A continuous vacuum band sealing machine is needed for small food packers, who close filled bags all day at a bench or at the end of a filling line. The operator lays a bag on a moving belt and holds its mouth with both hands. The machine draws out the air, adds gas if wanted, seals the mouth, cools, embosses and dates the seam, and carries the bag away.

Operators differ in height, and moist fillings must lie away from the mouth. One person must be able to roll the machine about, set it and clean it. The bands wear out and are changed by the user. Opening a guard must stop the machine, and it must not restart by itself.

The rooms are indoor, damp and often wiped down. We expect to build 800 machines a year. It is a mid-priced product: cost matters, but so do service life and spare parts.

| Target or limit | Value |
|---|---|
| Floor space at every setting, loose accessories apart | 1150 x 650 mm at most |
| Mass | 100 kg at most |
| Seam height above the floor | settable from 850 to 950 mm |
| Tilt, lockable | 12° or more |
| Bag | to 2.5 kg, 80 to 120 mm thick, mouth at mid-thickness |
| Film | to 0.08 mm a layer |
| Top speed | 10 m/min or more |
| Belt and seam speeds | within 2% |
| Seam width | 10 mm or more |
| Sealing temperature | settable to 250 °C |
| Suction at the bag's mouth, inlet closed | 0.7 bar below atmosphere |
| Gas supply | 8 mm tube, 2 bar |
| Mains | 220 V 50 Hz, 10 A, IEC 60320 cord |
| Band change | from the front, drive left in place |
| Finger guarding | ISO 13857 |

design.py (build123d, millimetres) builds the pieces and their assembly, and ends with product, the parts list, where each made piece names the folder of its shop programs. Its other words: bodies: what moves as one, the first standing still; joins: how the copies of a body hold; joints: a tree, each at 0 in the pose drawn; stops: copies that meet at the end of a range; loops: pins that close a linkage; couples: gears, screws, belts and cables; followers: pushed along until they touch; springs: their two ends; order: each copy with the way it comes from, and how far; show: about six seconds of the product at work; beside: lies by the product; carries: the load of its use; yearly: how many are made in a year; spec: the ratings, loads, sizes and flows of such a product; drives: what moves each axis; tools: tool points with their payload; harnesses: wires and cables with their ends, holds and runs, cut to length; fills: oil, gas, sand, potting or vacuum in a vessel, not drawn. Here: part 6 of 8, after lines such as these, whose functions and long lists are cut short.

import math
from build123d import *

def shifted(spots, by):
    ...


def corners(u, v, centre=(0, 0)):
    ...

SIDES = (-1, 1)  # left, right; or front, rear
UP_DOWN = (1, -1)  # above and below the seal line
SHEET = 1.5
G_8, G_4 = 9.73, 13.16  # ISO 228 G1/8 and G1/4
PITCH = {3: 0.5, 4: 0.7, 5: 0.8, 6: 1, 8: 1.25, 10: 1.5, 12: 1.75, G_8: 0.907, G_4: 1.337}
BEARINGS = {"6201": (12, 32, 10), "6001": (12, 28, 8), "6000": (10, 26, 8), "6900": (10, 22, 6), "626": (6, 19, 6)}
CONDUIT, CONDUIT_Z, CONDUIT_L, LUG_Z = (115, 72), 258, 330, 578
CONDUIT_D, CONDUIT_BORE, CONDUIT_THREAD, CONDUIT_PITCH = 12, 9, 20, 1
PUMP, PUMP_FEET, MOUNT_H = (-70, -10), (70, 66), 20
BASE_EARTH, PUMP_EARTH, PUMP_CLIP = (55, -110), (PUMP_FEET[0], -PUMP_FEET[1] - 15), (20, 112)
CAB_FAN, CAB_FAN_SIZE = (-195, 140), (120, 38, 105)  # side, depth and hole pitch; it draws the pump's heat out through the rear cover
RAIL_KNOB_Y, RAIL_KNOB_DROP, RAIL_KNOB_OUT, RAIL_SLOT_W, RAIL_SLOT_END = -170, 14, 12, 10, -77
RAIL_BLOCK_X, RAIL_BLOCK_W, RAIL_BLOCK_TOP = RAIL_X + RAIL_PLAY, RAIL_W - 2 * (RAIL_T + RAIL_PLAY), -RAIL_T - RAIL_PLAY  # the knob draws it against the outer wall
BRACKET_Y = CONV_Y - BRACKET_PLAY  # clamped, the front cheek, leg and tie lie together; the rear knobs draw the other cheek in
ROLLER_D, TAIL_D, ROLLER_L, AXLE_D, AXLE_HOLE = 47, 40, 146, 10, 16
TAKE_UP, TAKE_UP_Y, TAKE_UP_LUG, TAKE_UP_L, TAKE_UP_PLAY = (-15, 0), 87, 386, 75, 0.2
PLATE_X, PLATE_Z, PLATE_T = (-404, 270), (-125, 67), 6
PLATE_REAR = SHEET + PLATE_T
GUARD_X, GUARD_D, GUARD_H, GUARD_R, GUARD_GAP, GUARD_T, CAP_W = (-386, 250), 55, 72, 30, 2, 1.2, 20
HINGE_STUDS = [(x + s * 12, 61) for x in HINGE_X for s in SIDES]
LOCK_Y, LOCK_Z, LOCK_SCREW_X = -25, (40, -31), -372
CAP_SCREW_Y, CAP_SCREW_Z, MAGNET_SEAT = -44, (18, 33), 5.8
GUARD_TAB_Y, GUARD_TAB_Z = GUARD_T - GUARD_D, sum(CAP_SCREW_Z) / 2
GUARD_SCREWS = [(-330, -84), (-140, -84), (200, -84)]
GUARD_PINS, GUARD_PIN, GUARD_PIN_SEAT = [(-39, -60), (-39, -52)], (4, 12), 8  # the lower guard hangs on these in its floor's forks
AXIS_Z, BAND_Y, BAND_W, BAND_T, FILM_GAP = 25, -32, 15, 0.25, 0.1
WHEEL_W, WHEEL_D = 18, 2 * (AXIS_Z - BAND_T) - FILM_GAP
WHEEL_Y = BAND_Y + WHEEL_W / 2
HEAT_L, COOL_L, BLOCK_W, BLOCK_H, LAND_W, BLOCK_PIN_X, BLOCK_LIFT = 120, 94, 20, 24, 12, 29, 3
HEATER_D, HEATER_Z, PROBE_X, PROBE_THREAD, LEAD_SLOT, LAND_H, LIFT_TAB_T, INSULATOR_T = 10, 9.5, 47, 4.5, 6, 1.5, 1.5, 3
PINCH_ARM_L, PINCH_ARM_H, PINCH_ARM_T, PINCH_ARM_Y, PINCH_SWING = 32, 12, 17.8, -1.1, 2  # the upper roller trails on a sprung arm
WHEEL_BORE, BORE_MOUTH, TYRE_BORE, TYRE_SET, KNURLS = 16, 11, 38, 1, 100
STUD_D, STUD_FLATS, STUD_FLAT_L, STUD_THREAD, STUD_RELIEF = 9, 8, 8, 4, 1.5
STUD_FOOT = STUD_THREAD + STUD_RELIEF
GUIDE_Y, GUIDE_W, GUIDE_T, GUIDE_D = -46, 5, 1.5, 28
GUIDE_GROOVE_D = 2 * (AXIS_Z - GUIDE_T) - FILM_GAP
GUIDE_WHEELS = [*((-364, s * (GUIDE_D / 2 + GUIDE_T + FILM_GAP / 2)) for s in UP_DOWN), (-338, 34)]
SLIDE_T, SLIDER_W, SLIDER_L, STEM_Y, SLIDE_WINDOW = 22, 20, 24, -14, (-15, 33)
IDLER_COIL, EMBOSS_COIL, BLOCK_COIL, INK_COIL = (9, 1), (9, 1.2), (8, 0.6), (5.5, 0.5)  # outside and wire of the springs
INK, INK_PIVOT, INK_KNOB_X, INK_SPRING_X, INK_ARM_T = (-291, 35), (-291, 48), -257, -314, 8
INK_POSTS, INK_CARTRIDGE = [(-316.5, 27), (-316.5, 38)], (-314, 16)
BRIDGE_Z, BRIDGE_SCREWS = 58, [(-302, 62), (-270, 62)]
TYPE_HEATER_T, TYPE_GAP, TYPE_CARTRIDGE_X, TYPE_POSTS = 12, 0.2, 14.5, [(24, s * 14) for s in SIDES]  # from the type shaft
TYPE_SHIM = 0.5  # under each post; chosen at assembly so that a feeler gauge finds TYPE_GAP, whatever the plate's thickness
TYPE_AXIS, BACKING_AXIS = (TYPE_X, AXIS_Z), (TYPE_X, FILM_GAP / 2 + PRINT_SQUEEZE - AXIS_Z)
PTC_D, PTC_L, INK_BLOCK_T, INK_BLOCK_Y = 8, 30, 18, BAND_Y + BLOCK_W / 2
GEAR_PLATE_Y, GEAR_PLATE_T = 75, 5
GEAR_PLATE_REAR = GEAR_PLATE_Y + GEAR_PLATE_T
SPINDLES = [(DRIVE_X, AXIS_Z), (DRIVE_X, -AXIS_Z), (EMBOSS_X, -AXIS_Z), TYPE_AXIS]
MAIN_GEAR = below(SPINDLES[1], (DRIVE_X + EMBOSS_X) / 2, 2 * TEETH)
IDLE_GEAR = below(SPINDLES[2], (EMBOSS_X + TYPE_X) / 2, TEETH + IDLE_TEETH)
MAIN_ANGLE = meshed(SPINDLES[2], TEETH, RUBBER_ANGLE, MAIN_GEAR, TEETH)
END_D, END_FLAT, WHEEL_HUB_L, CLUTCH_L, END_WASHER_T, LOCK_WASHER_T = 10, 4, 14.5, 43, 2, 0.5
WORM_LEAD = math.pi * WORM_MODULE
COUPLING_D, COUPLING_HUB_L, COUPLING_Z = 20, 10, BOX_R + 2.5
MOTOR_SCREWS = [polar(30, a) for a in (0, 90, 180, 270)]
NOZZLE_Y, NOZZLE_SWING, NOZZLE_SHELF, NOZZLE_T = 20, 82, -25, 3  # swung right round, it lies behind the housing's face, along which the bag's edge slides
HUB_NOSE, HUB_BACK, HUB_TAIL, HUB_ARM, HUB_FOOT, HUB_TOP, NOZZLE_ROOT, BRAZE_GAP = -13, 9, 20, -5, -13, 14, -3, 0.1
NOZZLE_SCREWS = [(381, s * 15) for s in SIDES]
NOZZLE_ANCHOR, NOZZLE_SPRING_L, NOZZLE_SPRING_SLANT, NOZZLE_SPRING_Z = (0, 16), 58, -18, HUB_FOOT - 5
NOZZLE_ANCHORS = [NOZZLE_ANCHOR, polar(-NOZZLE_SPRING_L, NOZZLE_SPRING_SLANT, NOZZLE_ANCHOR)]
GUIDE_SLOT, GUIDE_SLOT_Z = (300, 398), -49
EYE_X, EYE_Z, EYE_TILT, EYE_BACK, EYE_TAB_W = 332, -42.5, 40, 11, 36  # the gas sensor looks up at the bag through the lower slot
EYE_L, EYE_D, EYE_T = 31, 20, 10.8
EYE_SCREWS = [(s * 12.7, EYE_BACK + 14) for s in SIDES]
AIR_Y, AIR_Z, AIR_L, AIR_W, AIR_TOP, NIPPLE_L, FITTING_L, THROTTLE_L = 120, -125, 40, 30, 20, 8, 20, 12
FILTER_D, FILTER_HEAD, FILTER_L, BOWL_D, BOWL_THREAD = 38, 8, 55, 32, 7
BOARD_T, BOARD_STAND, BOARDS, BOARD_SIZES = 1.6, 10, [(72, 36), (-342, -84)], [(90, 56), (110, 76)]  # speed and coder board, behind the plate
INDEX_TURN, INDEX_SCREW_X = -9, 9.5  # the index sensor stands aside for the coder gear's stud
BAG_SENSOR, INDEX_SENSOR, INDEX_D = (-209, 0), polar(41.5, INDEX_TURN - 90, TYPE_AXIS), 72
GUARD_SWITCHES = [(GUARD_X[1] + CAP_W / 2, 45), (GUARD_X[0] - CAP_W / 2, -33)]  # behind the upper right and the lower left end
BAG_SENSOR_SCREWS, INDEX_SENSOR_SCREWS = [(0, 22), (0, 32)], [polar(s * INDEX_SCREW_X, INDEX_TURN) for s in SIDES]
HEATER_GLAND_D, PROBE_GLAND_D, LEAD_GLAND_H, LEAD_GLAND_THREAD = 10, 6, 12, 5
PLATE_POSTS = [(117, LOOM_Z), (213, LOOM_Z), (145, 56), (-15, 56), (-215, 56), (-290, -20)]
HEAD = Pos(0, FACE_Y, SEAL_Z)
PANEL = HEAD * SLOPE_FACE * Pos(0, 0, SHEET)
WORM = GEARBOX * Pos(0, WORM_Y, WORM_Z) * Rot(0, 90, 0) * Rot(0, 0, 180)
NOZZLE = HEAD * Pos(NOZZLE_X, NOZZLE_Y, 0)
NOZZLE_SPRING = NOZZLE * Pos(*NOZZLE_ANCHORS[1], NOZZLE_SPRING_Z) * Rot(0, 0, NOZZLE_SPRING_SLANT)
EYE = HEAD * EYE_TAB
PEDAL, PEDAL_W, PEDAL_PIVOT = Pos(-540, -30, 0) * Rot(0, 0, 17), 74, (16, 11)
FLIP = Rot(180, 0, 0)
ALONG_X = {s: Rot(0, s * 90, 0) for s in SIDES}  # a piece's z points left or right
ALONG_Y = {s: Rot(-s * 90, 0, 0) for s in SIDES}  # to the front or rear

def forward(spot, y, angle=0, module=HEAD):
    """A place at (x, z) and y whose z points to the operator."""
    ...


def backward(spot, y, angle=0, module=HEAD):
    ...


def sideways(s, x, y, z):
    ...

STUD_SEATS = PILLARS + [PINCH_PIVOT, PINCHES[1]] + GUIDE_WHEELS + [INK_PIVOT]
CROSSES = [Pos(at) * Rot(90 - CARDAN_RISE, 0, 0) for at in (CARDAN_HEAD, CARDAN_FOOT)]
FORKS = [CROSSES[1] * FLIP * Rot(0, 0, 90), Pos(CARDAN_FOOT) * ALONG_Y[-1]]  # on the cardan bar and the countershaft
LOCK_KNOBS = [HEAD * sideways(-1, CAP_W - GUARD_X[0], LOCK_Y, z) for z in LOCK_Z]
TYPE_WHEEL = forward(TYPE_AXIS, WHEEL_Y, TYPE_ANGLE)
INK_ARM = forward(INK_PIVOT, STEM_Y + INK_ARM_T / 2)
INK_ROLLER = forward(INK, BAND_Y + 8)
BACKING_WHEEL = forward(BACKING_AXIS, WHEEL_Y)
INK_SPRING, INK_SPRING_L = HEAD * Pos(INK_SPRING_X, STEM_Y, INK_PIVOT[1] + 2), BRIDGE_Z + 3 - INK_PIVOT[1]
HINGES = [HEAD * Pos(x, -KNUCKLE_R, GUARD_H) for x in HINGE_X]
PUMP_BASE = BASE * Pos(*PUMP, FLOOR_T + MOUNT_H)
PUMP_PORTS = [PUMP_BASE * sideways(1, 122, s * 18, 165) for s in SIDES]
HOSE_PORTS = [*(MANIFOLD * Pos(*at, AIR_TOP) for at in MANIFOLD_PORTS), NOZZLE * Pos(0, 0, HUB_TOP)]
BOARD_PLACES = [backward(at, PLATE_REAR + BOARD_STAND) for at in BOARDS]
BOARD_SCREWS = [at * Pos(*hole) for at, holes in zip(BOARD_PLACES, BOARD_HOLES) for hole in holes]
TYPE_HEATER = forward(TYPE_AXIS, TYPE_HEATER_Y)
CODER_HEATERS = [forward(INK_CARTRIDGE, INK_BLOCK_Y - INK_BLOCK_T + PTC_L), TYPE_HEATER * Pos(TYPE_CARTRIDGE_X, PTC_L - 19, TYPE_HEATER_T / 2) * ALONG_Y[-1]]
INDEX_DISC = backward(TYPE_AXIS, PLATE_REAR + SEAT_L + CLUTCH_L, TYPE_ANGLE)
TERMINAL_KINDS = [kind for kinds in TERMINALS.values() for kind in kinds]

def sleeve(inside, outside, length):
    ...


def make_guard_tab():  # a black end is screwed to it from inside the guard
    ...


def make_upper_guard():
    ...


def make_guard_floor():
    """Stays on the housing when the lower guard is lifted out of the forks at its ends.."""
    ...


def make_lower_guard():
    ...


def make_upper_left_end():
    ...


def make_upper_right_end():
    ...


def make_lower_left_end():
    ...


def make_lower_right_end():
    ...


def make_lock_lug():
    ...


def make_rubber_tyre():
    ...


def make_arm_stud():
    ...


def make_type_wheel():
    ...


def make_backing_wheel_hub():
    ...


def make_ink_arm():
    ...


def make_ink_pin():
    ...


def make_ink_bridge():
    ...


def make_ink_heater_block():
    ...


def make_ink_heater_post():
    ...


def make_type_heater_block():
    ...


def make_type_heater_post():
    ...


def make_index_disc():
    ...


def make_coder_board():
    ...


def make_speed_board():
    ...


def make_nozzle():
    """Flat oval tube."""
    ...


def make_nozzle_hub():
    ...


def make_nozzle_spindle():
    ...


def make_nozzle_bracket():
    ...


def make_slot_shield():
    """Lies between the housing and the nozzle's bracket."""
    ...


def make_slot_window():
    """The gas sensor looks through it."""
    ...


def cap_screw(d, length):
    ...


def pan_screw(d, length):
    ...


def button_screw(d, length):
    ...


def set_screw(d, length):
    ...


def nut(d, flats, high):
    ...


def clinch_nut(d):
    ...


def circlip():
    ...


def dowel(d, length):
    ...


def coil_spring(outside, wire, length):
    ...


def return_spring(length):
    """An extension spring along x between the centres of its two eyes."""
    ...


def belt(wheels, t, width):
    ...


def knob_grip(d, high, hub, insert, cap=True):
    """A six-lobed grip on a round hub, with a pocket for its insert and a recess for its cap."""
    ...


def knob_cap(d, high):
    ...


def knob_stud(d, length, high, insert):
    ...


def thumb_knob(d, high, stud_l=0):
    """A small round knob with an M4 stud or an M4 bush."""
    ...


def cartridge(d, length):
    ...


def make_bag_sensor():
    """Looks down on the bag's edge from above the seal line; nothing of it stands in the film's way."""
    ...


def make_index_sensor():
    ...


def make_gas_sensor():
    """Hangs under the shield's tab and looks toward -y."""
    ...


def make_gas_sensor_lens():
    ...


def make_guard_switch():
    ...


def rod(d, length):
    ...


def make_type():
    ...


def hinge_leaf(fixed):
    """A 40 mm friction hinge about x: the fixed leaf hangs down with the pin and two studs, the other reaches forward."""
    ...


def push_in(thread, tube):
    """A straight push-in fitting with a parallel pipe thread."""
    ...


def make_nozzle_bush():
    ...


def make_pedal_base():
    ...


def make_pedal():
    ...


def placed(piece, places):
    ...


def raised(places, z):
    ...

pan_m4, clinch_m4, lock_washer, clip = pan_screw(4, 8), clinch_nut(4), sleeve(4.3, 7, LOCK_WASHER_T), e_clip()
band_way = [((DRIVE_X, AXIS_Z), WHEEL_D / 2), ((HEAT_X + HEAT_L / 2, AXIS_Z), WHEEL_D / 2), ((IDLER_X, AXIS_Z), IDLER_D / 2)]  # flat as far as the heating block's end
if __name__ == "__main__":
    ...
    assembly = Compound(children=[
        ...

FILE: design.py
        BACKING_WHEEL * make_backing_wheel_hub(),  # Backing wheel hub-1
        BACKING_WHEEL * Pos(0, 0, WHEEL_W) * circlip(),  # Backing wheel clip-1
        *placed(make_rubber_tyre(), [forward(at, WHEEL_Y - TYRE_SET) for at in (SPINDLES[2], BACKING_AXIS)]),  # Rubber tyre
        *placed(belt(band_way, BAND_T, BAND_W), [HEAD * Pos(0, BAND_Y, 0) * Rot(angle, 0, 0) for angle in (0, 180)]),  # Sealing band
        HEAD * Pos(0, GUIDE_Y, 0) * belt([(GUIDE_WHEELS[0], GUIDE_D / 2), (SPINDLES[0], GUIDE_GROOVE_D / 2), (GUIDE_WHEELS[2], GUIDE_D / 2)], GUIDE_T, GUIDE_W),  # Upper guide belt-1
        HEAD * Pos(0, GUIDE_Y, 0) * belt([(GUIDE_WHEELS[1], GUIDE_D / 2), (SPINDLES[1], GUIDE_GROOVE_D / 2)], GUIDE_T, GUIDE_W),  # Lower guide belt-1
        TYPE_WHEEL * make_type_wheel(),  # Type wheel-1
        TYPE_WHEEL * Pos(0, 0, 4) * make_type(),  # Type-1
        TYPE_WHEEL * sideways(1, 11.5, 17, WHEEL_W / 2) * set_screw(3, 6),  # Type screw-1
        TYPE_WHEEL * Pos(0, 0, WHEEL_W + END_WASHER_T) * lock_washer,  # Type lock washer-1
        TYPE_WHEEL * Pos(0, 0, WHEEL_W + END_WASHER_T + LOCK_WASHER_T) * thumb_knob(17, 9, 15),  # Type wheel knob-1
        forward(INK_PIVOT, SHEET) * make_arm_stud(),  # Arm stud-1
        INK_ARM * make_ink_arm(),  # Ink arm-1
        INK_ARM * Pos(0, 0, INK_ARM_T + 0.1) * clip,  # Arm clip-1
        forward(INK, STEM_Y - INK_ARM_T / 2) * make_ink_pin(),  # Ink pin-1
        INK_ROLLER * sleeve(10, 35, 16),  # Ink roller-1
        INK_ROLLER * Pos(0, 0, 16.2) * thumb_knob(12, 12),  # Ink roller knob-1
        INK_SPRING * coil_spring(*INK_COIL, INK_SPRING_L),  # Ink spring-1
        HEAD * Pos(INK_PIVOT[0], SHEET, BRIDGE_Z) * make_ink_bridge(),  # Ink bridge-1
        *placed(cap_screw(4, 30), [forward(at, SHEET - SLIDE_T) for at in BRIDGE_SCREWS]),  # Bridge screw
        *placed(make_ink_heater_post(), [forward(at, SHEET) for at in INK_POSTS]),  # Ink heater post
        forward(INK, INK_BLOCK_Y) * make_ink_heater_block(),  # Ink heater block-1
        *placed(cap_screw(4, 45), [forward(at, INK_BLOCK_Y - INK_BLOCK_T + 2) for at in INK_POSTS]),  # Ink heater screw
        *placed(sleeve(4.1, 8, TYPE_SHIM), [forward(at, SHEET) for at in shifted(TYPE_POSTS, TYPE_AXIS)]),  # Type heater shim
        *placed(make_type_heater_post(), [forward(at, SHEET - TYPE_SHIM) for at in shifted(TYPE_POSTS, TYPE_AXIS)]),  # Type heater post
        TYPE_HEATER * make_type_heater_block(),  # Type heater block-1
        *placed(button_screw(4, 30), [TYPE_HEATER * Pos(*at, TYPE_HEATER_T) for at in TYPE_POSTS]),  # Type heater screw
        *placed(cartridge(PTC_D, PTC_L), CODER_HEATERS),  # Coder heater
        *placed(set_screw(3, 5), [HEAD * sideways(-1, PTC_D / 2 + 5 - INK_CARTRIDGE[0], BAND_Y, INK_CARTRIDGE[1]), TYPE_HEATER * sideways(1, TYPE_CARTRIDGE_X + PTC_D / 2 + 5, 0, TYPE_HEATER_T / 2)]),  # Coder heater screw
        INDEX_DISC * make_index_disc(),  # Index disc-1
        backward(INDEX_SENSOR, GEAR_PLATE_REAR, INDEX_TURN) * make_index_sensor(),  # Index sensor-1
        *placed(pan_screw(3, 6), [backward(at, GEAR_PLATE_REAR + 2) for at in shifted(INDEX_SENSOR_SCREWS, INDEX_SENSOR)]),  # Index sensor screw
        forward(BAG_SENSOR, SHEET) * make_bag_sensor(),  # Bag sensor-1
        *placed(pan_screw(3, 10), [backward(at, PLATE_REAR) for at in shifted(BAG_SENSOR_SCREWS, BAG_SENSOR)]),  # Bag sensor screw
        *placed(make_guard_switch(), [backward(at, 0) for at in GUARD_SWITCHES]),  # Guard switch
        *placed(nut(8, 13, 4), [backward(at, PLATE_REAR) for at in GUARD_SWITCHES]),  # Guard switch nut
        *placed(rod(6, 3), [forward(at, -1) for at in GUARD_SWITCHES]),  # Guard magnet
        *placed(sleeve(3.2, 7, BOARD_STAND), raised(BOARD_SCREWS, -BOARD_STAND)),  # Board spacer
        BOARD_PLACES[0] * make_speed_board(),  # Speed board-1
        BOARD_PLACES[1] * make_coder_board(),  # Coder board-1
        *placed(pan_screw(3, 16), raised(BOARD_SCREWS, BOARD_T)),  # Board screw
        NOZZLE * make_nozzle_bracket(),  # Nozzle bracket-1
        HEAD * make_slot_shield(),  # Slot shield-1
        HEAD * Pos(EYE_X, SHEET, GUIDE_SLOT_Z) * make_slot_window(),  # Slot window-1
        EYE * make_gas_sensor(),  # Gas sensor-1
        EYE * make_gas_sensor_lens(),  # Gas sensor lens-1
        *placed(pan_screw(3, 16), [EYE * Pos(*at, -EYE_T) * FLIP for at in EYE_SCREWS]),  # Gas sensor screw
        *placed(nut(3, 5.5, 2.4), [EYE * Pos(*at, SHEET) for at in EYE_SCREWS]),  # Gas sensor nut
        *placed(sleeve(5.3, 15, 1.2), [forward(at, 0) for at in NOZZLE_SCREWS]),  # Nozzle washer
        *placed(cap_screw(5, 10), [forward(at, -1.2) for at in NOZZLE_SCREWS]),  # Nozzle screw
        *placed(clinch_nut(5), [backward(at, 2 * SHEET + NOZZLE_T) for at in NOZZLE_SCREWS]),  # Nozzle nut
        NOZZLE * Pos(0, 0, NOZZLE_SHELF) * make_nozzle_bush(),  # Nozzle bush-1
        NOZZLE * make_nozzle_hub(),  # Nozzle hub-1
        NOZZLE * Pos(0, NOZZLE_ROOT, 0) * ALONG_Y[-1] * make_nozzle(),  # Nozzle-1
        NOZZLE * Pos(0, 0, HUB_FOOT) * FLIP * make_nozzle_spindle(),  # Nozzle spindle-1
        NOZZLE * Pos(0, 0, NOZZLE_SHELF - 4.1) * FLIP * clip,  # Nozzle clip-1
        HOSE_PORTS[2] * push_in(G_8, 8),  # Nozzle fitting-1
        NOZZLE * Pos(*NOZZLE_ANCHORS[0], NOZZLE_SPRING_Z - 2.6) * FLIP * pan_screw(3, 12),  # Hub anchor screw-1
        NOZZLE * Pos(*NOZZLE_ANCHORS[1], NOZZLE_SPRING_Z + 2.6) * pan_screw(3, 16),  # Bracket anchor screw-1
        *placed(nut(3, 5.5, 2.4), [NOZZLE * Pos(*at, z) * FLIP for at, z in zip(NOZZLE_ANCHORS, (HUB_FOOT, NOZZLE_SHELF - NOZZLE_T))]),  # Anchor nut
        NOZZLE_SPRING * return_spring(NOZZLE_SPRING_L),  # Nozzle spring-1
        HEAD * make_upper_guard(),  # Upper guard-1
        HEAD * make_lower_guard(),  # Lower guard-1
        HEAD * make_guard_floor(),  # Guard floor-1
        *placed(dowel(*GUARD_PIN), [HEAD * Pos(x + way * GUARD_PIN_SEAT, *at) * ALONG_X[-way] for way, x in zip(SIDES, GUARD_X) for at in GUARD_PINS]),  # Guard pin
        *placed(make_guard_tab(), [HEAD * Pos(x, GUARD_TAB_Y, s * GUARD_TAB_Z) * Rot(0, angle, 0) for s in UP_DOWN for x, angle in zip(GUARD_X, (180, 0))]),  # Guard tab
        HEAD * Pos(GUARD_X[0], 0, 0) * make_upper_left_end(),  # Upper left end-1
        HEAD * Pos(GUARD_X[1], 0, 0) * make_upper_right_end(),  # Upper right end-1
        HEAD * Pos(GUARD_X[0], 0, 0) * make_lower_left_end(),  # Lower left end-1
        HEAD * Pos(GUARD_X[1], 0, 0) * make_lower_right_end(),  # Lower right end-1
        *placed(pan_screw(4, 10), [HEAD * Pos(x - way * GUARD_T, CAP_SCREW_Y, s * z) * ALONG_X[-way] for s in UP_DOWN for way, x in zip(SIDES, GUARD_X) for z in CAP_SCREW_Z]),  # Guard end screw
        *placed(hinge_leaf(True), HINGES),  # Fixed hinge leaf
        *placed(hinge_leaf(False), HINGES),  # Moving hinge leaf
        *placed(nut(3, 5.5, 2.4), [backward(at, PLATE_REAR) for at in HINGE_STUDS]),  # Hinge nut
        *placed(pan_m4, [forward(at, -GUARD_T) for at in GUARD_SCREWS]),  # Lower guard screw
        *placed(make_lock_lug(), [HEAD * Pos(LOCK_SCREW_X, SHEET, z) for z in LOCK_Z]),  # Lock lug
        *placed(pan_m4, [forward((LOCK_SCREW_X, z), SHEET - 2.5) for z in LOCK_Z]),  # Lock lug screw
        *placed(knob_grip(30, 21, 9, 8), LOCK_KNOBS),  # Guard knob
        *placed(knob_cap(30, 21), LOCK_KNOBS),  # Guard knob cap
        *placed(knob_stud(5, 25, 21, 8), LOCK_KNOBS),  # Guard knob screw
        PEDAL * make_pedal_base(),  # Pedal base-1
        PEDAL * make_pedal(),  # Pedal-1
    ])


# The product: pieces, bodies, joints and order of assembly

LEFT, RIGHT, FRONT, REAR, UP, DOWN = [-1, 0, 0], [1, 0, 0], [0, -1, 0], [0, 1, 0], [0, 0, 1], [0, 0, -1]
GREY, WHITE, BLACK, ORANGE = "#666c6d paint", "white paint", "#23211f paint", "#f59a1e plastic"
S235, DC01, STAINLESS, ALUMINIUM, C45, FREE_CUTTING, BRASS, ACETAL = (
    "mild steel S235", "steel DC01", "stainless steel 304", "aluminium 6061-T6", "steel C45", "free-cutting steel 11SMnPb30", "brass C360", "acetal (POM)")


def made(material, finish, *names):
    return {name: {"folder": name.lower().replace(" ", "_").replace("-", "_"), "material": material, "finish": finish} for name in names}


def standard(code, *names):
    return {name: {"bought": code, "finish": "zinc steel"} for name in names}


def unit(name, *parts):
    """A bought unit; each part is (piece, material, finish, grams, threads ...)."""
    return {piece: {"bought": name, "material": material, "finish": finish, "grams": grams, **({"threads": threads} if threads else {})} for piece, material, finish, grams, *threads in parts}


def thread(male, d, z0, z1, pitch=None, at=Location()):
    return {"male": male, "d": d, "pitch": pitch or PITCH[d], "from": point(at, z=z0), "to": point(at, z=z1)}


def line_threads():
    return [thread(False, G_4, 0, -10, at=sideways(s, AIR_L / 2, 0, 0)) for s in SIDES]


def point(at, x=0, y=0, z=0):
    return list((at * Pos(x, y, z)).position)


def axis(at):
    return list(at.z_axis.direction)


def star_knob(name, piece, grams, d, length):
    return unit(name, (piece, "PA6", "black plastic", grams), (f"{piece} cap", "ABS", ORANGE, 1), (f"{piece} screw", "zinc steel", "zinc steel", grams, thread(True, d, 0, -length)))


def one(*names):
    return [f"{name}-1" for name in names]


def some(name, *numbers):
    return [f"{name}-{k}" for k in numbers]


def run(name, last, first=1):
    return some(name, *range(first, last + 1))


def knob(name, k):
    return [f"{name}-{k}", f"{name} cap-{k}", f"{name} screw-{k}"]


def rings(number, k):
    return [f"Bearing {number} inner-{k}", f"Bearing {number} outer-{k}"]


def pair(name, k):
    return some(name, 2 * k - 1, 2 * k)


PIECES = {
    **made(S235, GREY, "Foot tube", "Foot cap", "Castor bush", "Cross tube", "Floor plate", "Column", "Column boss", "Inner column", "Column cap", "Lift beam", "Tilt arm", "Conduit lug",
           "Table top", "Table skirt", "Table back", "Take-up lug", "Beam lug", "Table lug"),
    **made(DC01, GREY, "Conveyor frame"),
    **made(DC01, WHITE, "Cabinet front", "Cabinet rear", "Housing front", "Housing left end", "Housing right end", "Hood", "Service cover", "Upper guard", "Lower guard", "Guard floor", "Guard tab"),
    **made(DC01, BLACK, "Cabinet end", "Cabinet rim"),
    **made(DC01, "blackened steel", "Slot shield"),
    **made(S235, "blackened steel", "Mechanism plate", "Gear plate"),
    **made(S235, "zinc steel", "Shipping tab", "Breaker bracket", "Lock lug", "Nozzle bracket", "End washer", "Roller spacer"),
    **made(STAINLESS, "polished stainless steel", "Rail", "Rail cap", "Rail foot", "Height bracket", "Tray", "Front tray angle", "Rear tray angle", "Nozzle"),
    **made(STAINLESS, "stainless steel", "Control plate", "Upper holder", "Lower holder", "Lifting tab", "Index disc", "Block spring"),
    **made("FR4", "green plastic", "Speed board", "Coder board"),
    **made("stainless steel 303", "stainless steel", "Block guide", "Block post", "Roller axle", "Tail axle", "Slider stud", "Pinch stud", "Guide stud", "Gear stud", "Arm stud",
           "Ink pin", "Ink heater post", "Type heater post", "Nozzle spindle", "Embossing wheel", "Pinch arm stud", "Lifting cam", "Type shaft", "Pinch pivot stud", "Eccentric sleeve"),
    **made(FREE_CUTTING, "zinc steel", "Pivot bush", "Rail guide screw", "Frame tie", "Axle spacer", "Pillar", "Gear spacer", "Bearing spacer", "Spring cap"),
    **made(FREE_CUTTING, "blackened steel", "Knob spacer"),
    **made(C45, "blackened steel", "Wheel shaft", "Conveyor shaft", "Countershaft", "Output shaft", "Main gear", "Cardan sleeve", "Cardan fork", "Countershaft fork", "Cardan bar",
           "Cardan block", "Cross pin"),
    **made(ALUMINIUM, "aluminium", "Rail block", "Drive roller", "Roller ring", "Tail roller", "Counter seat", "Gearbox cover", "Worm cap", "Motor flange", "Drive wheel",
           "Idler wheel", "Guide wheel", "Rubber wheel hub", "Ink heater block", "Type heater block", "Manifold", "Cardan guard", "Backing wheel hub"),
    **made(ALUMINIUM, "black anodised aluminium", "Slide frame", "Ink arm", "Ink bridge"),
    **made("aluminium A380", "aluminium", "Bearing seat"),
    **made("aluminium A356", "aluminium", "Gearbox housing"),
    **made(BRASS, "brass", "Heating block", "Slider", "Pinch arm", "Nozzle hub", "Conduit"),
    **made(BRASS, "nickel", "Type wheel"),
    **made("copper", "copper", "Cooling block"),
    **made(ACETAL, "white plastic", "Gear", "Clutch gear", "Idle gear", "Conveyor gear"),
    **made(ACETAL, "black plastic", "Upper left end", "Upper right end", "Lower left end", "Lower right end"),
    **made("silicone", "#8a3520 rubber", "Rubber tyre"),
    **made("spring steel", "zinc steel", "Idler spring", "Embossing spring", "Pinch spring", "Ink spring"),
    **made(FREE_CUTTING, "nickel", "Pinch roller"),
    **made(C45, "polished steel", "Worm"),
    **made("PC", "clear", "Slot window"),

    **standard("ISO7045 M3x6", "Inlet screw", "Index sensor screw"),
    **standard("ISO7045 M3x8", "Gauge screw"),
    **standard("ISO7045 M3x10", "Bag sensor screw"),
    **standard("ISO7045 M3x12", "Hub anchor screw"),
    **standard("ISO7045 M3x16", "Bracket anchor screw", "Board screw", "Gas sensor screw"),
    **standard("ISO7045 M3x18", "Heater terminal screw", "Pedal terminal screw"),
    **standard("ISO7045 M4x6", "Counter seat screw", "Tray screw", "Breaker bracket screw", "Clutch screw", "Block earth screw", "Corner screw"),
    **standard("ISO7045 M4x8", "Cabinet screw", "Hood screw", "Service cover screw", "Control plate screw", "Lower guard screw", "Lock lug screw", "Heater relay screw",
               "Pump earth screw", "Pump clip screw"),
    **standard("ISO7045 M4x10", "Guard end screw"),
    **standard("ISO7045 M4x30", "Fan screw"),
    **standard("ISO7045 M5x8", "Rail screw", "Channel screw"),
    **standard("ISO7380 M3x5", "Breaker rail screw"),
    **standard("ISO7380 M3x6", "Device rail screw"),
    **standard("ISO7380 M4x8", "Holder screw"),
    **standard("ISO7380 M4x10", "End screw"),
    **standard("ISO7380 M4x30", "Type heater screw"),
    **standard("ISO7380 M5x8", "Plate screw"),
    **standard("ISO7380 M6x10", "Head screw"),
    **standard("ISO7380 M6x12", "Pillar screw"),
    **standard("ISO10642 M4x12", "Bracket screw"),
    **standard("ISO7380 M6x16", "Axle screw"),
    **standard("ISO4762 M4x12", "Gearbox cover screw", "Worm end screw"),
    **standard("ISO4762 M4x20", "Slide screw"),
    **standard("ISO4762 M4x30", "Bridge screw"),
    **standard("ISO4762 M4x35", "Pinch stop screw"),
    **standard("ISO4762 M4x45", "Ink heater screw"),
    **standard("ISO4762 M5x10", "Nozzle screw"),
    **standard("ISO4762 M5x12", "Seat screw", "Gearbox screw", "Motor screw", "Manifold screw"),
    **standard("ISO4762 M5x20", "Earth stud"),
    **standard("ISO4762 M5x55", "Eccentric screw"),
    **standard("ISO4762 M6x16", "Pump screw"),
    **standard("ISO4762 M8x12", "Lift stop screw"),
    **standard("ISO4762 M8x16", "Pivot screw"),
    **standard("ISO4026 M3x5", "Coder heater screw"),
    **standard("ISO4026 M3x6", "Type screw"),
    **standard("ISO4026 M4x5", "Coupling screw"),
    **standard("ISO4026 M4x6", "Pulley screw", "Tracking screw"),
    **standard("ISO4026 M4x8", "Heater screw"),
    **standard("ISO4026 M6x12", "Tension screw"),
    **standard("ISO7040 M6", "Take-up nut", "Take-up stop nut"),
    **standard("ISO4032 M3", "Hinge nut", "Anchor nut", "Gauge nut", "Gas sensor nut"),
    **standard("ISO4032 M4", "Block nut", "Panel earth nut"),
    **standard("ISO4032 M5", "Earth nut"),
    **standard("ISO4032 M6", "Mount nut"),
    **standard("ISO4035 M4", "Block lock nut", "Tray lock nut", "Pinch lock nut"),
    **standard("ISO4035 M6", "Gas spring nut"),
    **standard("ISO7089 M8", "Knob washer"),
    **standard("ISO2338 2.5x16", "Long cardan pin"),
    **standard("ISO2338 4x12", "Guard pin"),
    **standard("ISO2338 4x18", "Dowel pin"),
    **standard("MAGNET 6x3", "Guard magnet"),
    **standard("CLINCH M3", "Inlet nut", "Breaker rail nut", "Pedal terminal nut"),
    **standard("CLINCH M4", "Floor nut", "Cabinet nut", "Housing nut", "Hood nut", "Deck nut", "Corner nut"),
    **standard("CLINCH M5", "Column nut", "Table nut", "Nozzle nut"),
    "Rail nut": {"bought": "CLINCH M6", "material": "stainless steel 17-4PH", "finish": "hardened stainless steel"},  # harder than the stainless rail that it is clinched into
    **standard("DIN6799 5", "Wheel clip", "Gear clip", "Arm clip", "Pinch arm clip", "Nozzle clip"),
    **{f"Bearing {number} {ring}": {"bought": f"BEARING {number}"} for number in BEARINGS for ring in ("inner", "outer")},
    **standard("ISO4035 M12x1", "Conduit nut"),
    **unit("large washer ISO 7093 M6", ("Axle washer", "zinc steel", "zinc steel", 3)),
    **unit("large washer ISO 7093 M5", ("Nozzle washer", "zinc steel", "zinc steel", 1.5)),
    **unit("serrated lock washer 4.3 x 7 x 0.5", ("End lock washer", "spring steel", "blackened steel", 0.1)),
    **unit("serrated lock washer 4.3 x 7 x 0.5, stainless", ("Type lock washer", STAINLESS, "stainless steel", 0.1)),
    **unit("serrated paint-piercing washer 4.3 x 7 x 0.5", ("Service cover washer", "spring steel", "zinc steel", 0.1)),
    **unit("serrated paint-piercing washer 5.3 x 10 x 0.6", ("Earth washer", "spring steel", "zinc steel", 0.25)),
    **unit("parallel key DIN 6885 A 4 x 4 x 12", ("Key", C45, "steel", 1.4)),
    **unit("spring pin ISO 8752 3 x 14", ("Fork pin", "spring steel", "blackened steel", 0.5)),
    **unit("rotary shaft seal 12 x 22 x 7, type A, nbr", ("Shaft seal", "rubber NBR", "black rubber", 4)),
    **unit("straight lubricator M6 x 1, cone head, hexagon 7", ("Grease nipple", "zinc steel", "zinc steel", 3, thread(True, 6, 0, -5))),
    **unit("gas spring 8/18, stroke 270, length 590, 280 N, M6 ends", ("Gas spring tube", S235, "black paint", 185, thread(True, 6, 0, 10)), ("Gas spring rod", C45, "chrome", 125, thread(True, 6, 0, -8))),
    **unit("gas spring 6/15, stroke 50, length 192, 240 N, eyes 8.1", ("Tilt gas spring tube", S235, "black paint", 65), ("Tilt gas spring rod", C45, "chrome", 30)),
    **unit("shoulder screw ISO 7379 8 x 10, M6", ("Shoulder screw", "alloy steel 42CrMo4", "blackened steel", 11, thread(True, 6, -2, -11))),
    **unit("wave washer for a 28 mm bearing, 22 x 27.6 x 0.3, 2.8 free, 70 N at 1.5", ("Wave washer", "spring steel", "blackened steel", 0.5)),
    **unit("throated worm wheel, module 1.5, 30 teeth, right hand, for a one-start worm of 18, bore 12 H7 with keyway", ("Worm wheel", "bronze CuSn12", "bronze", 180)),
    **unit("shim washer DIN 988 4 x 8, 0.1 to 1 thick, chosen at assembly", ("Type heater shim", STAINLESS, "stainless steel", 0.15)),
    **unit("circlip DIN 471 10 x 1", ("Backing wheel clip", "spring steel", "blackened steel", 0.3)),
    **unit("high-temperature ball bearing 626 ZZ C4, 6 x 19 x 6, heat-stabilised rings, PFPE grease, 250 C", ("Hot bearing 626 inner", "bearing steel 100Cr6", "steel", 2),
           ("Hot bearing 626 outer", "bearing steel 100Cr6", "steel", 6)),
    **unit("nylon P-clip for a 6 mm cable, M4", ("Pump cable clip", "PA6", "black plastic", 0.6)),
    **star_knob("star knob 40 with cap, M8x10 stud", "Clamp knob", 17, 8, 10),
    **star_knob("flat star knob 40 with cap, M6x35 stud", "Pressure knob", 14, 6, 35),
    **star_knob("star knob 30 with cap, M5x25 stud", "Guard knob", 10, 5, 25),
    **star_knob("star knob 40 with cap, M8x25 stud", "Conveyor knob", 17, 8, 25),
    **unit("star knob 28, M6x75 stud", ("Take-up knob", "PA6", "black plastic", 7), ("Take-up knob screw", "zinc steel", "zinc steel", 21, thread(True, 6, 0, -TAKE_UP_L))),
    **unit("round thumb knob 17 x 9, M4x15 stud", ("Type wheel knob", "bakelite", ORANGE, 5, thread(True, 4, 0, -15))),
    **unit("round thumb knob 12 x 12, M4 bush", ("Ink roller knob", "bakelite", ORANGE, 3, thread(False, 4, 0, 10))),
    **unit("push-on wing knob 26, for a half-round 6 mm shaft", ("Cam knob", "bakelite", "black plastic", 2)),
    **unit("swivel castor 75 x 25, hexagon and M12 x 25 stem, 60 kg, rear pair with brake", ("Castor head", "zinc steel", "zinc steel", 100, thread(True, 12, 0, 25)),
           ("Castor fork", "zinc steel", "zinc steel", 140), ("Braked castor fork", "zinc steel", "zinc steel", 165), ("Castor wheel", "PP", "#55565a plastic", 55), ("Castor tyre", "rubber", "#857a6e rubber", 45)),
    **unit("oil-free twin piston vacuum pump 220 V 550 W, 100 l/min, with thermal cut-out",
           ("Vacuum pump", "aluminium", "aluminium", 9000, thread(False, 4, 0, 8, at=Pos(*PUMP_EARTH)), *(thread(False, G_4, 0, -12, at=PUMP_BASE.inverse() * at) for at in PUMP_PORTS))),
    **unit("rubber mount 25 x 20, M6 stud 12 and tapped hole", ("Pump mount", "rubber", "black rubber", 28, thread(True, 6, 0, -12), thread(False, 6, MOUNT_H, MOUNT_H - 9))),
    **unit("exhaust silencer G1/4", ("Silencer", "PP", "black plastic", 12, thread(True, G_4, 0, -8))),
    **unit("push-in fitting G1/4, 12 mm tube", ("Pump fitting", "brass", "nickel", 26, thread(True, G_4, 0, -7))),
    **unit("swivelling push-in fitting G1/8, 8 mm tube", ("Nozzle fitting", "brass", "nickel", 14, thread(True, G_8, 0, -7))),
    **unit("push-in fitting G1/8, 8 mm tube", ("Manifold fitting", "brass", "nickel", 14, thread(True, G_8, 0, -7))),
    **unit("push-in needle throttle valve G1/4, 8 mm tube, 0 to 60 l/min", ("Gas fitting", "brass", "nickel", 28, thread(True, G_4, 0, -7))),
    **unit("push-in fitting G1/8 female, 8 mm tube", ("Gauge fitting", "brass", "nickel", 16, thread(False, G_8, -8, 1))),
    **unit("hexagon nipple G1/4", ("Nipple", "brass", "brass", 22, thread(True, G_4, 0, -8), thread(True, G_4, NIPPLE_L, NIPPLE_L + 8))),
    **unit("solenoid valve 3/2 for vacuum, at rest closed to the bag and venting the pump, G1/4, 5 mm seat, 24 V 6 W", ("Suction valve", "brass", "brass", 160, *line_threads()),
           ("Suction valve coil", "PBT-GF30", "black plastic", 100)),
    **unit("solenoid valve 2/2 for gas to 4 bar, closed at rest, G1/4, 2 mm seat, 230 V 6 W", ("Gas valve", "brass", "brass", 160, *line_threads()), ("Gas valve coil", "PBT-GF30", "black plastic", 100)),
    **unit("spin-on vacuum filter, G1/4 stud and face seal, 40 micron, to 4 bar, with clear screw-off bowl",
           ("Filter head", "aluminium", "aluminium", 45, thread(True, G_4, 0, 8), thread(True, BOWL_D, -FILTER_HEAD, -FILTER_HEAD - BOWL_THREAD, 1)),
           ("Filter bowl", "PC", "clear", 17, thread(False, BOWL_D, -FILTER_HEAD, -FILTER_HEAD - BOWL_THREAD, 1))),
    **unit("rubber grommet for a 28 mm hole, 28 x 22, 2.5 mm panel", ("Table grommet", "rubber", "black rubber", 4)),
    **unit("nylon cable gland M20 x 1.5 with lock nut", ("Hose gland", "PA6", "light grey plastic", 13, thread(True, 20, 0, -8, 1.5)),
           ("Hose gland nut", "PA6", "light grey plastic", 2, thread(False, 20, 0, 6, 1.5))),
    **unit("nylon push-in cable bush for a 9 mm bore", ("Conduit bush", "PA6", "black plastic", 0.25)),
    **unit("top-hat rail EN 60715 35 x 7.5, 214 long", ("Device rail", "zinc steel", "zinc steel", 67)),
    **unit("screw terminal for a 35 mm rail, 2.5 mm2 24 A: grey, blue, or green-yellow and bonded to the rail", ("Rail terminal", "PA6-GF30 V0", "grey plastic", 3.5),
           ("Neutral terminal", "PA6-GF30 V0", "#3a6fc0 plastic", 3.5), ("Earth terminal", "PA6-GF30 V0", "#8db832 plastic", 6), ("Terminal clamp", "brass", "nickel", 4)),
    **unit("plug-in bridge for rail terminals, 2-way, 5.2 mm pitch, 24 A", ("Terminal bridge", "copper", "red plastic", 1)),
    **unit("snap-on end stop for a 35 mm rail", ("Rail end stop", "PA6", "grey plastic", 5)),
    **unit("porcelain terminal strip 2-way, 10 mm pitch, 16 A", ("Heater terminal", "porcelain", "white ceramic", 12)),
    **unit("stand-off cable tie mount, 30 high, M4 stud", ("Tie post", "PA6", "white plastic", 1.8, thread(True, 4, 0, -5))),
    **unit("self-adhesive cable tie mount 19 x 19", ("Tie mount", "PA6", "white plastic", 1)),
    **unit("silicone grommet for an 8 mm hole, 8 x 5, 6 mm panel", ("Lead grommet", "silicone", "#8a3520 rubber", 0.4)),
    **unit("brass cable gland M10 x 1.5, silicone seal, cable 3 to 6 mm", ("Heater gland", "brass", "nickel", 8, thread(True, HEATER_GLAND_D, 0, -LEAD_GLAND_THREAD))),
    **unit("brass cable gland M6 x 1, silicone seal, cable 2 to 3 mm", ("Probe gland", "brass", "nickel", 4, thread(True, PROBE_GLAND_D, 0, -LEAD_GLAND_THREAD))),
    **unit("steatite insulating washer 6.2 x 10 x 3", ("Block insulator", "steatite", "white ceramic", 0.4)),
    **unit("push-in grommet for an 8 mm hole, one flange", ("Sensor lead grommet", "rubber", "black rubber", 0.3)),
    **unit("capacitor discharge stud M4 x 10, stainless", ("Panel earth stud", STAINLESS, "stainless steel", 1, thread(True, 4, 0.8, 10))),
    **unit("rail relay, 1 NO 6 A, coil 24 V 0.5 W with diode", ("Holding relay", "PA6", "light grey plastic", 70)),
    **unit("rail contactor 2-pole 16 A 230 V, coil 24 V 2 W", ("Main contactor", "PA6", "light grey plastic", 120)),
    **unit("rail temperature limiter, type K, latching thermal cut-out at 315 C, 230 V 2 W, contact 5 A", ("Temperature limiter", "PA6", "light grey plastic", 130)),
    **unit("rail timer relay 0.1 to 10 s, 230 V 2 W, one pulse when its 24 V trigger drops, isolated trigger and enable inputs", ("Gas timer", "PA6", "light grey plastic", 65)),
    **unit("rail power supply 230 V to 24 V 1.5 A 36 W", ("Power supply", "PC", "light grey plastic", 120)),
    **unit("panel solid state relay 58 x 45 with covered terminals IP20, 10 A 230 V, control 12 V", ("Heater relay", "PBT-GF30", "black plastic", 105)),
    **unit("terminal strip 2-way, 10 mm pitch", ("Pedal terminal", "PA6", "white plastic", 6)),
    **unit("nylon cable gland M12 x 1.5 with lock nut", ("Cord gland", "PA6", "grey plastic", 4, thread(True, 12, 0, -8, 1.5)), ("Cord gland nut", "PA6", "grey plastic", 1, thread(False, 12, 0, 5, 1.5))),
    **unit("permanent-magnet DC motor 220 V 50 W, 2300 rpm, 8 mm shaft",
           ("Motor case", "steel", BLACK, 2175, *(thread(False, 5, 0, 10, at=Pos(*at)) for at in MOTOR_SCREWS)), ("Motor shaft", "steel", "steel", 25)),
    **unit("electromagnetic clutch 24 V 4 W, 0.5 N m, with spring-applied brake 0.1 N m, 10 mm D bore, flatted 18 mm input hub",
           ("Clutch hub", "steel", "zinc steel", 27), ("Clutch rotor", "steel", "zinc steel", 68), ("Clutch coil", "steel", "zinc steel", 85)),
    **unit("jaw coupling 20 x 30, bores 8, 5 N m", ("Coupling hub", "aluminium", "aluminium", 8, thread(False, 4, 4, COUPLING_D / 2, at=sideways(1, 0, 0, COUPLING_HUB_L / 2))),
           ("Coupling spider", "rubber PU", "red plastic", 1.6)),
    **unit("axial fan 80 x 25 with shaded-pole motor, 230 V 14 W", ("Fan frame", "aluminium", BLACK, 200), ("Fan rotor", "PBT-GF30", "black plastic", 60)),
    **unit("axial fan 120 x 38 with shaded-pole motor, 230 V 20 W, 140 m3/h, frame tapped M4", ("Cabinet fan rotor", "PBT-GF30", "black plastic", 130),
           ("Cabinet fan frame", "aluminium", BLACK, 400, *(thread(False, 4, 0, 10, at=Pos(*at)) for at in corners(CAB_FAN_SIZE[2] / 2, CAB_FAN_SIZE[2] / 2)))),
    **unit("timing pulley HTD 5M, 20 teeth, 9 mm belt, bore 10", ("Toothed pulley", "aluminium", "aluminium", 30, thread(False, 4, 5, 11, at=sideways(1, 0, 0, -10.5)))),
    **unit("timing belt HTD 660-5M-9", ("Toothed belt", "rubber", "black rubber", 20)),
    **unit("endless PVC conveyor belt 1800 x 140 x 2", ("Conveyor belt", "PVC on fabric", "#0f5a24 plastic", 600)),
    **unit("endless PTFE glass cloth sealing band 800 x 15 x 0.25", ("Sealing band", "PTFE on glass fabric", "#a9855a plastic", 6)),
    **unit("endless elastic guide belt 620 x 5 x 1.5", ("Upper guide belt", "rubber PU", "#7a4030 rubber", 6)),  # both are stretched on by 4 %
    **unit("endless elastic guide belt 615 x 5 x 1.5", ("Lower guide belt", "rubber PU", "#7a4030 rubber", 6)),
    **unit("silicone wheel ring 43 x 48.5 x 16, 50 Shore A", ("Drive ring", "silicone", "#8a3520 rubber", 7)),
    **unit("cartridge heater 10 x 100 with right-angle mica leads for 450 C, 220 V 300 W", ("Cartridge heater", STAINLESS, "stainless steel", 40)),
    **unit("self-limiting PTC cartridge heater 8 x 30, 180 C, 220 V 40 W", ("Coder heater", STAINLESS, "stainless steel", 4)),
    **unit("screw-in thermocouple type K, M6", ("Thermocouple", STAINLESS, "stainless steel", 6, thread(True, 6, 0, -PROBE_THREAD))),
    **unit("screw-in thermocouple type K, M6, for the over-temperature cut-out", ("Limit thermocouple", STAINLESS, "stainless steel", 6, thread(True, 6, 0, -PROBE_THREAD))),
    **unit("convergent reflective photoelectric sensor, 2 to 15 mm, NPN 24 V 0.5 W",
           ("Bag sensor", "ABS", "black plastic", 18, *(thread(False, 3, 0, 7, at=Pos(*at)) for at in BAG_SENSOR_SCREWS))),
    **unit("diffuse photoelectric sensor 31 x 20 x 10.8 with leads, 300 mm, PNP 24 V 0.5 W", ("Gas sensor", "ABS", "black plastic", 12), ("Gas sensor lens", "acrylic", "#5a1410 plastic", 0.2)),
    **unit("slot photo sensor, 4 mm slot, NPN 24 V 0.4 W", ("Index sensor", "ABS", "black plastic", 3)),
    **unit("magnetic interlock switch M8 x 1 with collar, 24 V 0.5 A", ("Guard switch", "brass", "nickel", 9, thread(True, 8, SHEET, 35, 1)), ("Guard switch nut", "brass", "nickel", 3, thread(False, 8, 0, 4, 1))),
    **unit("nylon spacer 7 x 3.2 x 10", ("Board spacer", "PA6", "white plastic", 0.35)),
    **unit("hot ink roll 35 x 16", ("Ink roller", "foam", "black rubber", 12)),
    **unit("brass date type, one row", ("Type", "brass", "brass", 12)),
    **unit("sintered bronze flanged bush 6 x 10 x 6", ("Nozzle bush", "sintered bronze", "bronze", 3)),
    **unit("extension spring 0.6 x 5, 45 free between eyes", ("Nozzle spring", "spring steel", "stainless steel", 1)),
    **unit("steel friction hinge 40 x 32, constant torque 0.15 N m, one leaf with two M3 studs, one plain for welding",
           ("Fixed hinge leaf", S235, "steel", 8, *(thread(True, 3, 0, 12, at=HINGES[0].inverse() * backward(at, 0)) for at in HINGE_STUDS[:2])), ("Moving hinge leaf", S235, "steel", 6)),
    **unit("emergency stop button 22 mm, 40 mm head, yellow collar, 2 NC", ("Emergency stop body", "PA6", "#f2b418 plastic", 18, thread(True, 22, -0.5, -13, 1.5)),
           ("Emergency stop head", "PA6", "red plastic", 14), ("Emergency stop nut", "PA6", "grey plastic", 4, thread(False, 22, 0, 6, 1.5)), ("Emergency stop contacts", "PA6", "grey plastic", 28)),
    **unit("rocker switch 31 x 25, changeover, 6 A 24 V", ("Start switch case", "PA6", "light grey plastic", 10), ("Red rocker", "PC", "#e8607a plastic", 2)),
    **unit("lit rocker switch 31 x 25, 2-pole, 16 A 230 V", ("Switch case", "PA6", "light grey plastic", 10),
           ("Amber rocker", "PC", "#f0a850 plastic", 2), ("Green rocker", "PC", "#40b0a0 plastic", 2)),
    **unit("panel potentiometer 470 kohm linear, 0.5 W 350 V, insulated shaft, with fluted knob 25", ("Potentiometer", "zinc steel", "zinc steel", 8, thread(True, 7, -SHEET, 5, 0.75)),
           ("Potentiometer nut", "zinc steel", "zinc steel", 1, thread(False, 7, 0, 2, 0.75)), ("Control knob", "bakelite", "black plastic", 9), ("Control knob cap", "aluminium", "aluminium", 0.5)),
    **unit("panel temperature controller 48 x 48 with plug-in terminals, type K, 230 V 5 W, SSR output", ("Temperature controller", "ABS", "black plastic", 120)),
    **unit("panel mounting clip 48 x 48", ("Controller clamp", "ABS", "grey plastic", 4)),
    **unit("panel counter 48 x 25, 24 V", ("Bag counter", "ABS", "#dcc9a0 plastic", 45)),
    **unit("panel mounting clip 48 x 25", ("Bag counter clamp", "ABS", "grey plastic", 3)),
    **unit("panel vacuum and pressure gauge 50, -1 to 3 bar, G1/8 back entry, clear three-hole flange", ("Vacuum gauge", "steel", "white paint", 70, thread(True, G_8, -32, -42)),
           ("Gauge window", "acrylic", "clear", 14)),
    **unit("top-hat rail EN 60715 35 x 7.5, 44 long", ("Breaker rail", "zinc steel", "zinc steel", 15)),
    **unit("circuit breaker 2-pole C8 230 V", ("Breaker", "PA6-GF30 V0", "white plastic", 190), ("Breaker lever", "PA6", "#17457c plastic", 4)),
    **unit("mains inlet IEC 60320 C14, 10 A 250 V, screw flange", ("Mains inlet", "PA6", "black plastic", 12)),
    **unit("insulating boot for a C14 inlet", ("Inlet boot", "TPE", "black rubber", 5)),
    **unit("foot switch, momentary, 10 A 250 V, 74 x 83", ("Pedal base", "steel", "#7f8483 paint", 110), ("Pedal", "steel", "#7f8483 paint", 70)),
}
for name in ("Sealing band", "Conveyor belt", "Toothed belt", "Upper guide belt", "Lower guide belt", "Wave washer", "Backing wheel clip"):
    PIECES[name]["flexible"] = True
for names, threads in {
    ("Pillar", "Pinch pivot stud", "Pinch stud", "Pinch arm stud", "Guide stud", "Gear stud", "Arm stud", "Nozzle spindle"): [thread(True, 6, -STUD_RELIEF, -STUD_FOOT)],
    ("Ink pin",): [thread(True, 6, -1.5, -7), thread(True, 4, 23.4, 30.2)],
    ("Block guide", "Block post"): [thread(True, 4, -1.2, -5)],
    ("Heating block", "Cooling block"): [thread(False, 4, BLOCK_H, BLOCK_H - 7, at=Pos(s * BLOCK_PIN_X, 0)) for s in SIDES],
    ("Mechanism plate",): [thread(False, d, 0, PLATE_T, at=backward(at, 0, module=Location())) for d, spots in ((6, STUD_SEATS), (4, PLATE_POSTS)) for at in spots],
    ("Gear plate",): [thread(False, 6, 0, GEAR_PLATE_T, at=backward(IDLE_GEAR, 0, module=Location()))],
    ("Pinch arm",): [thread(False, 6, PINCH_ARM_T, PINCH_ARM_T - 8.5, at=Pos(-PINCH_ARM_L, 0))],
    ("Ink arm",): [thread(False, 6, 0, INK_ARM_T, at=Pos(0, INK[1] - INK_PIVOT[1]))],
    ("Nozzle hub",): [thread(False, 6, HUB_FOOT, HUB_FOOT + 7.5), thread(False, G_8, HUB_TOP, HUB_TOP - 9)],
    ("Conduit",): [thread(True, CONDUIT_D, CONDUIT_L - CONDUIT_THREAD, CONDUIT_L, CONDUIT_PITCH)],
    ("Tail axle",): [thread(False, 6, -AXLE_D / 2, AXLE_D / 2, at=sideways(1, 0, 0, s * TAKE_UP_Y)) for s in SIDES],
    ("Rail guide screw",): [thread(True, 8, -2.5, -10)],
    ("Rail block",): [thread(False, 8, -RAIL_BLOCK_W / 2, RAIL_BLOCK_W / 2, at=sideways(1, 0, RAIL_KNOB_Y - BRACKET_Y, -RAIL_KNOB_DROP))],
}.items():
    for name in names:
        PIECES[name]["threads"] = threads


def put(copies, way=None, travel=60):
    """One step; without a way it starts a group."""
    step = {"put": [copies] if isinstance(copies, str) else copies}
    return {**step, "from": way, "travel": travel} if way else step


def lead(copies, *path):
    return {**put(copies), "path": [list(move) for move in path]}


def wind(name):
    return {**put(name), "in_place": "wound"}


def group(name, steps, way, travel=100):
    """Built aside, then put on from a way or along a path."""
    return [{"group": name, "steps": steps}, lead(f"@{name}", *way) if isinstance(way[0], tuple) else put(f"@{name}", way, travel)]


def both(name, first=1, ways=(LEFT, RIGHT), travel=40):
    return [put(f"{name}-{first + k}", way, travel) for k, way in enumerate(ways)]


def with_bearings(name, number, k):
    spacer = {"6201": "Bearing spacer", "6900": "Roller spacer"}[number]
    return [put(name), put(rings(number, 2 * k - 1), FRONT, 30), put(f"{spacer}-{k}", REAR, 140), put(rings(number, 2 * k), REAR, 30)]


def with_spindle(name, k):
    """The inner rings are pressed on; the seat slides over the outer ones."""
    return [put(name), put(rings("6201", 2 * k - 1), REAR, 100), put(f"Bearing spacer-{k}", REAR, 100), put(f"Bearing seat-{k}", REAR, 100), put(rings("6201", 2 * k), REAR, 100)]


def with_fork(name, k):
    return [put(name), put(PINNED_FORKS[k - 1], axis(FORKS[k - 1] * FLIP), 30), put(f"Fork pin-{k}", axis(FORKS[k - 1] * ALONG_X[1]), 30)]


def end_parts(*numbers):
    return [name for piece in END_PIECES for name in some(piece, *numbers)]


def end_fixing(way, *numbers):
    return [put(some(piece, *numbers), way, 25) for piece in END_PIECES]


def copies_in(steps):
    return [name for step in steps for name in (copies_in(step["steps"]) if "group" in step else step["put"]) if name[0] != "@"]


PANEL_OUT, PANEL_IN = axis(PANEL), axis(PANEL * FLIP)
END_PIECES, SPRUNG_PIN = ["End washer", "End lock washer", "End screw"], ["Block guide", "Block insulator", "Block spring"]
FREE_WHEEL_NAMES = dict(zip(["upper idler", "lower idler", "embossing wheel", "upper pinch roller", "lower pinch roller", "upper guide wheel", "lower guide wheel", "return wheel"],
                            run("Idler wheel", 2) + one("Embossing wheel") + run("Pinch roller", 2) + run("Guide wheel", 3)))
WHEEL_RINGS = [[pair(f"{kind} 626 {ring}", k) for ring in ("inner", "outer")] for kind, numbers in (("Bearing", (1, 2, 3)), ("Hot bearing", (1, 2)), ("Bearing", (4, 5, 6))) for k in numbers]
PINNED_FORKS, SPINDLE_NAMES = one("Cardan fork", "Countershaft fork"), run("Wheel shaft", 3) + one("Type shaft")
SWITCH_CASES = one("Start switch case") + run("Switch case", 5)
FORK_NAMES = ["Castor fork-1", "Braked castor fork-1", "Castor fork-2", "Braked castor fork-2"]
ROCKER_NAMES = dict(zip(["start switch", "seal heat switch", "fan switch", "coder switch", "suction switch", "gas switch"],
                        ["Red rocker-1", "Amber rocker-1", "Green rocker-1", "Amber rocker-2", "Green rocker-2", "Amber rocker-3"]))
DIAL_NAMES = ["ink heat knob", "print position knob", "speed knob"]

DECK_MOUNTS = run("Tie mount", 9) + some("Tie mount", 15)
TERMINAL_CASES = [f"{kind} terminal-{TERMINAL_KINDS[:k].count(kind)}" for k, kind in enumerate(TERMINAL_KINDS, 1)]
ROW_CLAMPS = {"mains row": run("Terminal clamp", 11), "control row": run("Terminal clamp", 15, 12)}

BASE_STEPS = [
    put(run("Foot tube", 2)), put(run("Castor bush", 4), DOWN), put(some("Foot cap", 1, 3), FRONT), put(some("Foot cap", 2, 4), REAR), put(run("Cross tube", 2), UP),
    put("Floor plate-1", UP), *(step for k, way in ((1, 5), (2, -5)) for step in group(f"column {k}", [put(f"Column-{k}"), lead(f"Column nut-{k}", (way, 0, 0), (0, 0, -40))], UP)),
    put(some("Column boss", 1, 2, 6), LEFT), put(some("Column boss", 3, 4, 5), RIGHT), put(run("Shipping tab", 4), DOWN),
    *(put([f"Castor head-{k}", name, f"Castor wheel-{k}", f"Castor tyre-{k}"], DOWN) for k, name in enumerate(FORK_NAMES, 1)),
    put("Floor nut-1", DOWN), put(run("Pump mount", 4), UP), put(run("Mount nut", 4), DOWN), put("Vacuum pump-1", UP, 420), put(run("Pump screw", 4), UP, 200), put("Silencer-1", RIGHT), put("Pump fitting-1", RIGHT),
    put("Earth washer-2", DOWN), put("Earth stud-2", DOWN), put("Earth washer-4", UP), put("Earth nut-4", UP), put("Earth nut-5", UP), put("Pump earth screw-1", UP),
    *(put([f"Gas spring rod-{k}", f"Gas spring tube-{k}"], UP, 440) for k in (1, 2)),
]
LIFT_FRAME = [put("Lift beam-1"), *both("Inner column"), put(run("Column cap", 2), UP), *both("Tilt arm"), put("Conduit lug-1", REAR), put("Beam lug-1", DOWN)]
CABINET_STEPS = [
    put(run("Gas spring nut", 2), UP), *both("Lift stop screw", ways=(RIGHT, LEFT)),
    *group("rear cover", [put("Cabinet rear-1"), put(some("Cabinet nut", 3, 4), RIGHT, 20), put(some("Cabinet nut", 7, 8), LEFT, 20),
                          put(one("Cabinet fan frame", "Cabinet fan rotor"), FRONT), put(run("Service cover washer", 10, 7), REAR), put(run("Cabinet screw", 12, 9), REAR)], REAR, 250),
    put("Conduit nut-1", REAR, 120), put("Conduit-1", UP, 380), put("Conduit nut-2", UP), put("Conduit bush-1", DOWN, 30), put("Conduit bush-2", UP),
    # The pump's hose and cable and the fan's leads are connected here, while the front and both ends are open.
    put("Pump cable clip-1", UP), put("Pump clip screw-1", UP),
    *group("front cover", [put("Cabinet front-1"), put(some("Cabinet nut", 1, 2), RIGHT, 20), put(some("Cabinet nut", 5, 6), LEFT, 20)], FRONT, 250),
    *group("left end", [put("Cabinet end-1"), put("Cabinet rim-1", UP, 280)], LEFT), *group("right end", [put("Cabinet end-2"), put("Cabinet rim-2", UP, 280)], RIGHT),
    put(run("Cabinet screw", 4), LEFT), put(run("Cabinet screw", 8, 5), RIGHT), *both("Channel screw"),
    *(put(knob("Clamp knob", k), way) for k, way in enumerate((LEFT, LEFT, RIGHT, RIGHT), 1)),
]
TABLE_STEPS = [
    put("Table top-1"), put(run("Table nut", 8), DOWN), put("Table skirt-1", DOWN), put("Table back-1", REAR), put("Table lug-1", DOWN), put(run("Table grommet", 2), UP),
    *(step for k in (1, 2) for step in group(f"rail {k}", [
        put(f"Rail-{k}"), put(f"Rail cap-{k}", FRONT), put(pair("Rail nut", k), DOWN), put(pair("Rail foot", k), DOWN), put(f"Rail block-{k}", DOWN),
        put(f"Height bracket-{k}", UP), put(pair("Bracket screw", k), UP, 100)], UP)),
    put(run("Rail screw", 8), UP, 140), *both("Rail guide screw", ways=(RIGHT, LEFT)), *both("Knob spacer"), put(knob("Conveyor knob", 1), LEFT), put(knob("Conveyor knob", 2), RIGHT),
]
GEARBOX_STEPS = [
    put("Gearbox housing-1"),
    *group("worm wheel", [put("Output shaft-1"), put("Key-2", axis(backward(MAIN_GEAR, 0, MAIN_ANGLE) * ALONG_X[1]), 20), put("Worm wheel-1", REAR),
                          put(rings("6001", 1), FRONT), put(rings("6001", 2), REAR)], REAR),
    put("Wave washer-1", REAR), put("Gearbox cover-1", REAR), put(run("Gearbox cover screw", 4), REAR), put("Grease nipple-1", REAR), put("Shaft seal-1", FRONT),
    {**put("Worm-1", RIGHT, 80), "lead": WORM_LEAD, "at": point(WORM)}, put(rings("6000", 1), LEFT), put(rings("6000", 2), RIGHT),
    put("Worm cap-1", LEFT), put(run("Worm end screw", 4), LEFT), put(run("Coupling hub", 2) + one("Coupling spider"), RIGHT), put("Motor flange-1", RIGHT),
    put(run("Worm end screw", 8, 5), RIGHT), put(one("Motor case", "Motor shaft"), RIGHT),
    *(lead(f"Motor screw-{k}", (-15, 0, 0), (0, -2 * y, 2 * x)) for k, (x, y) in enumerate(MOTOR_SCREWS, 1)), put(run("Coupling screw", 2), UP),
]
CROSS_WAY = axis(CROSSES[0] * ALONG_Y[1])
CARDAN_STEPS = [
    *group("cardan sleeve", [put("Cardan sleeve-1"), put("Cardan block-1", axis(CROSSES[0] * FLIP), 20), put("Cross pin-1", CROSS_WAY, 20)], axis(CROSSES[0]), 30), put("Long cardan pin-1", LEFT, 30),
    *group("cardan bar", [*with_fork("Cardan bar-1", 1), put("Cardan block-2", axis(CROSSES[0]), 20), put("Cross pin-2", CROSS_WAY, 20)], axis(CROSSES[0]), 80),
]
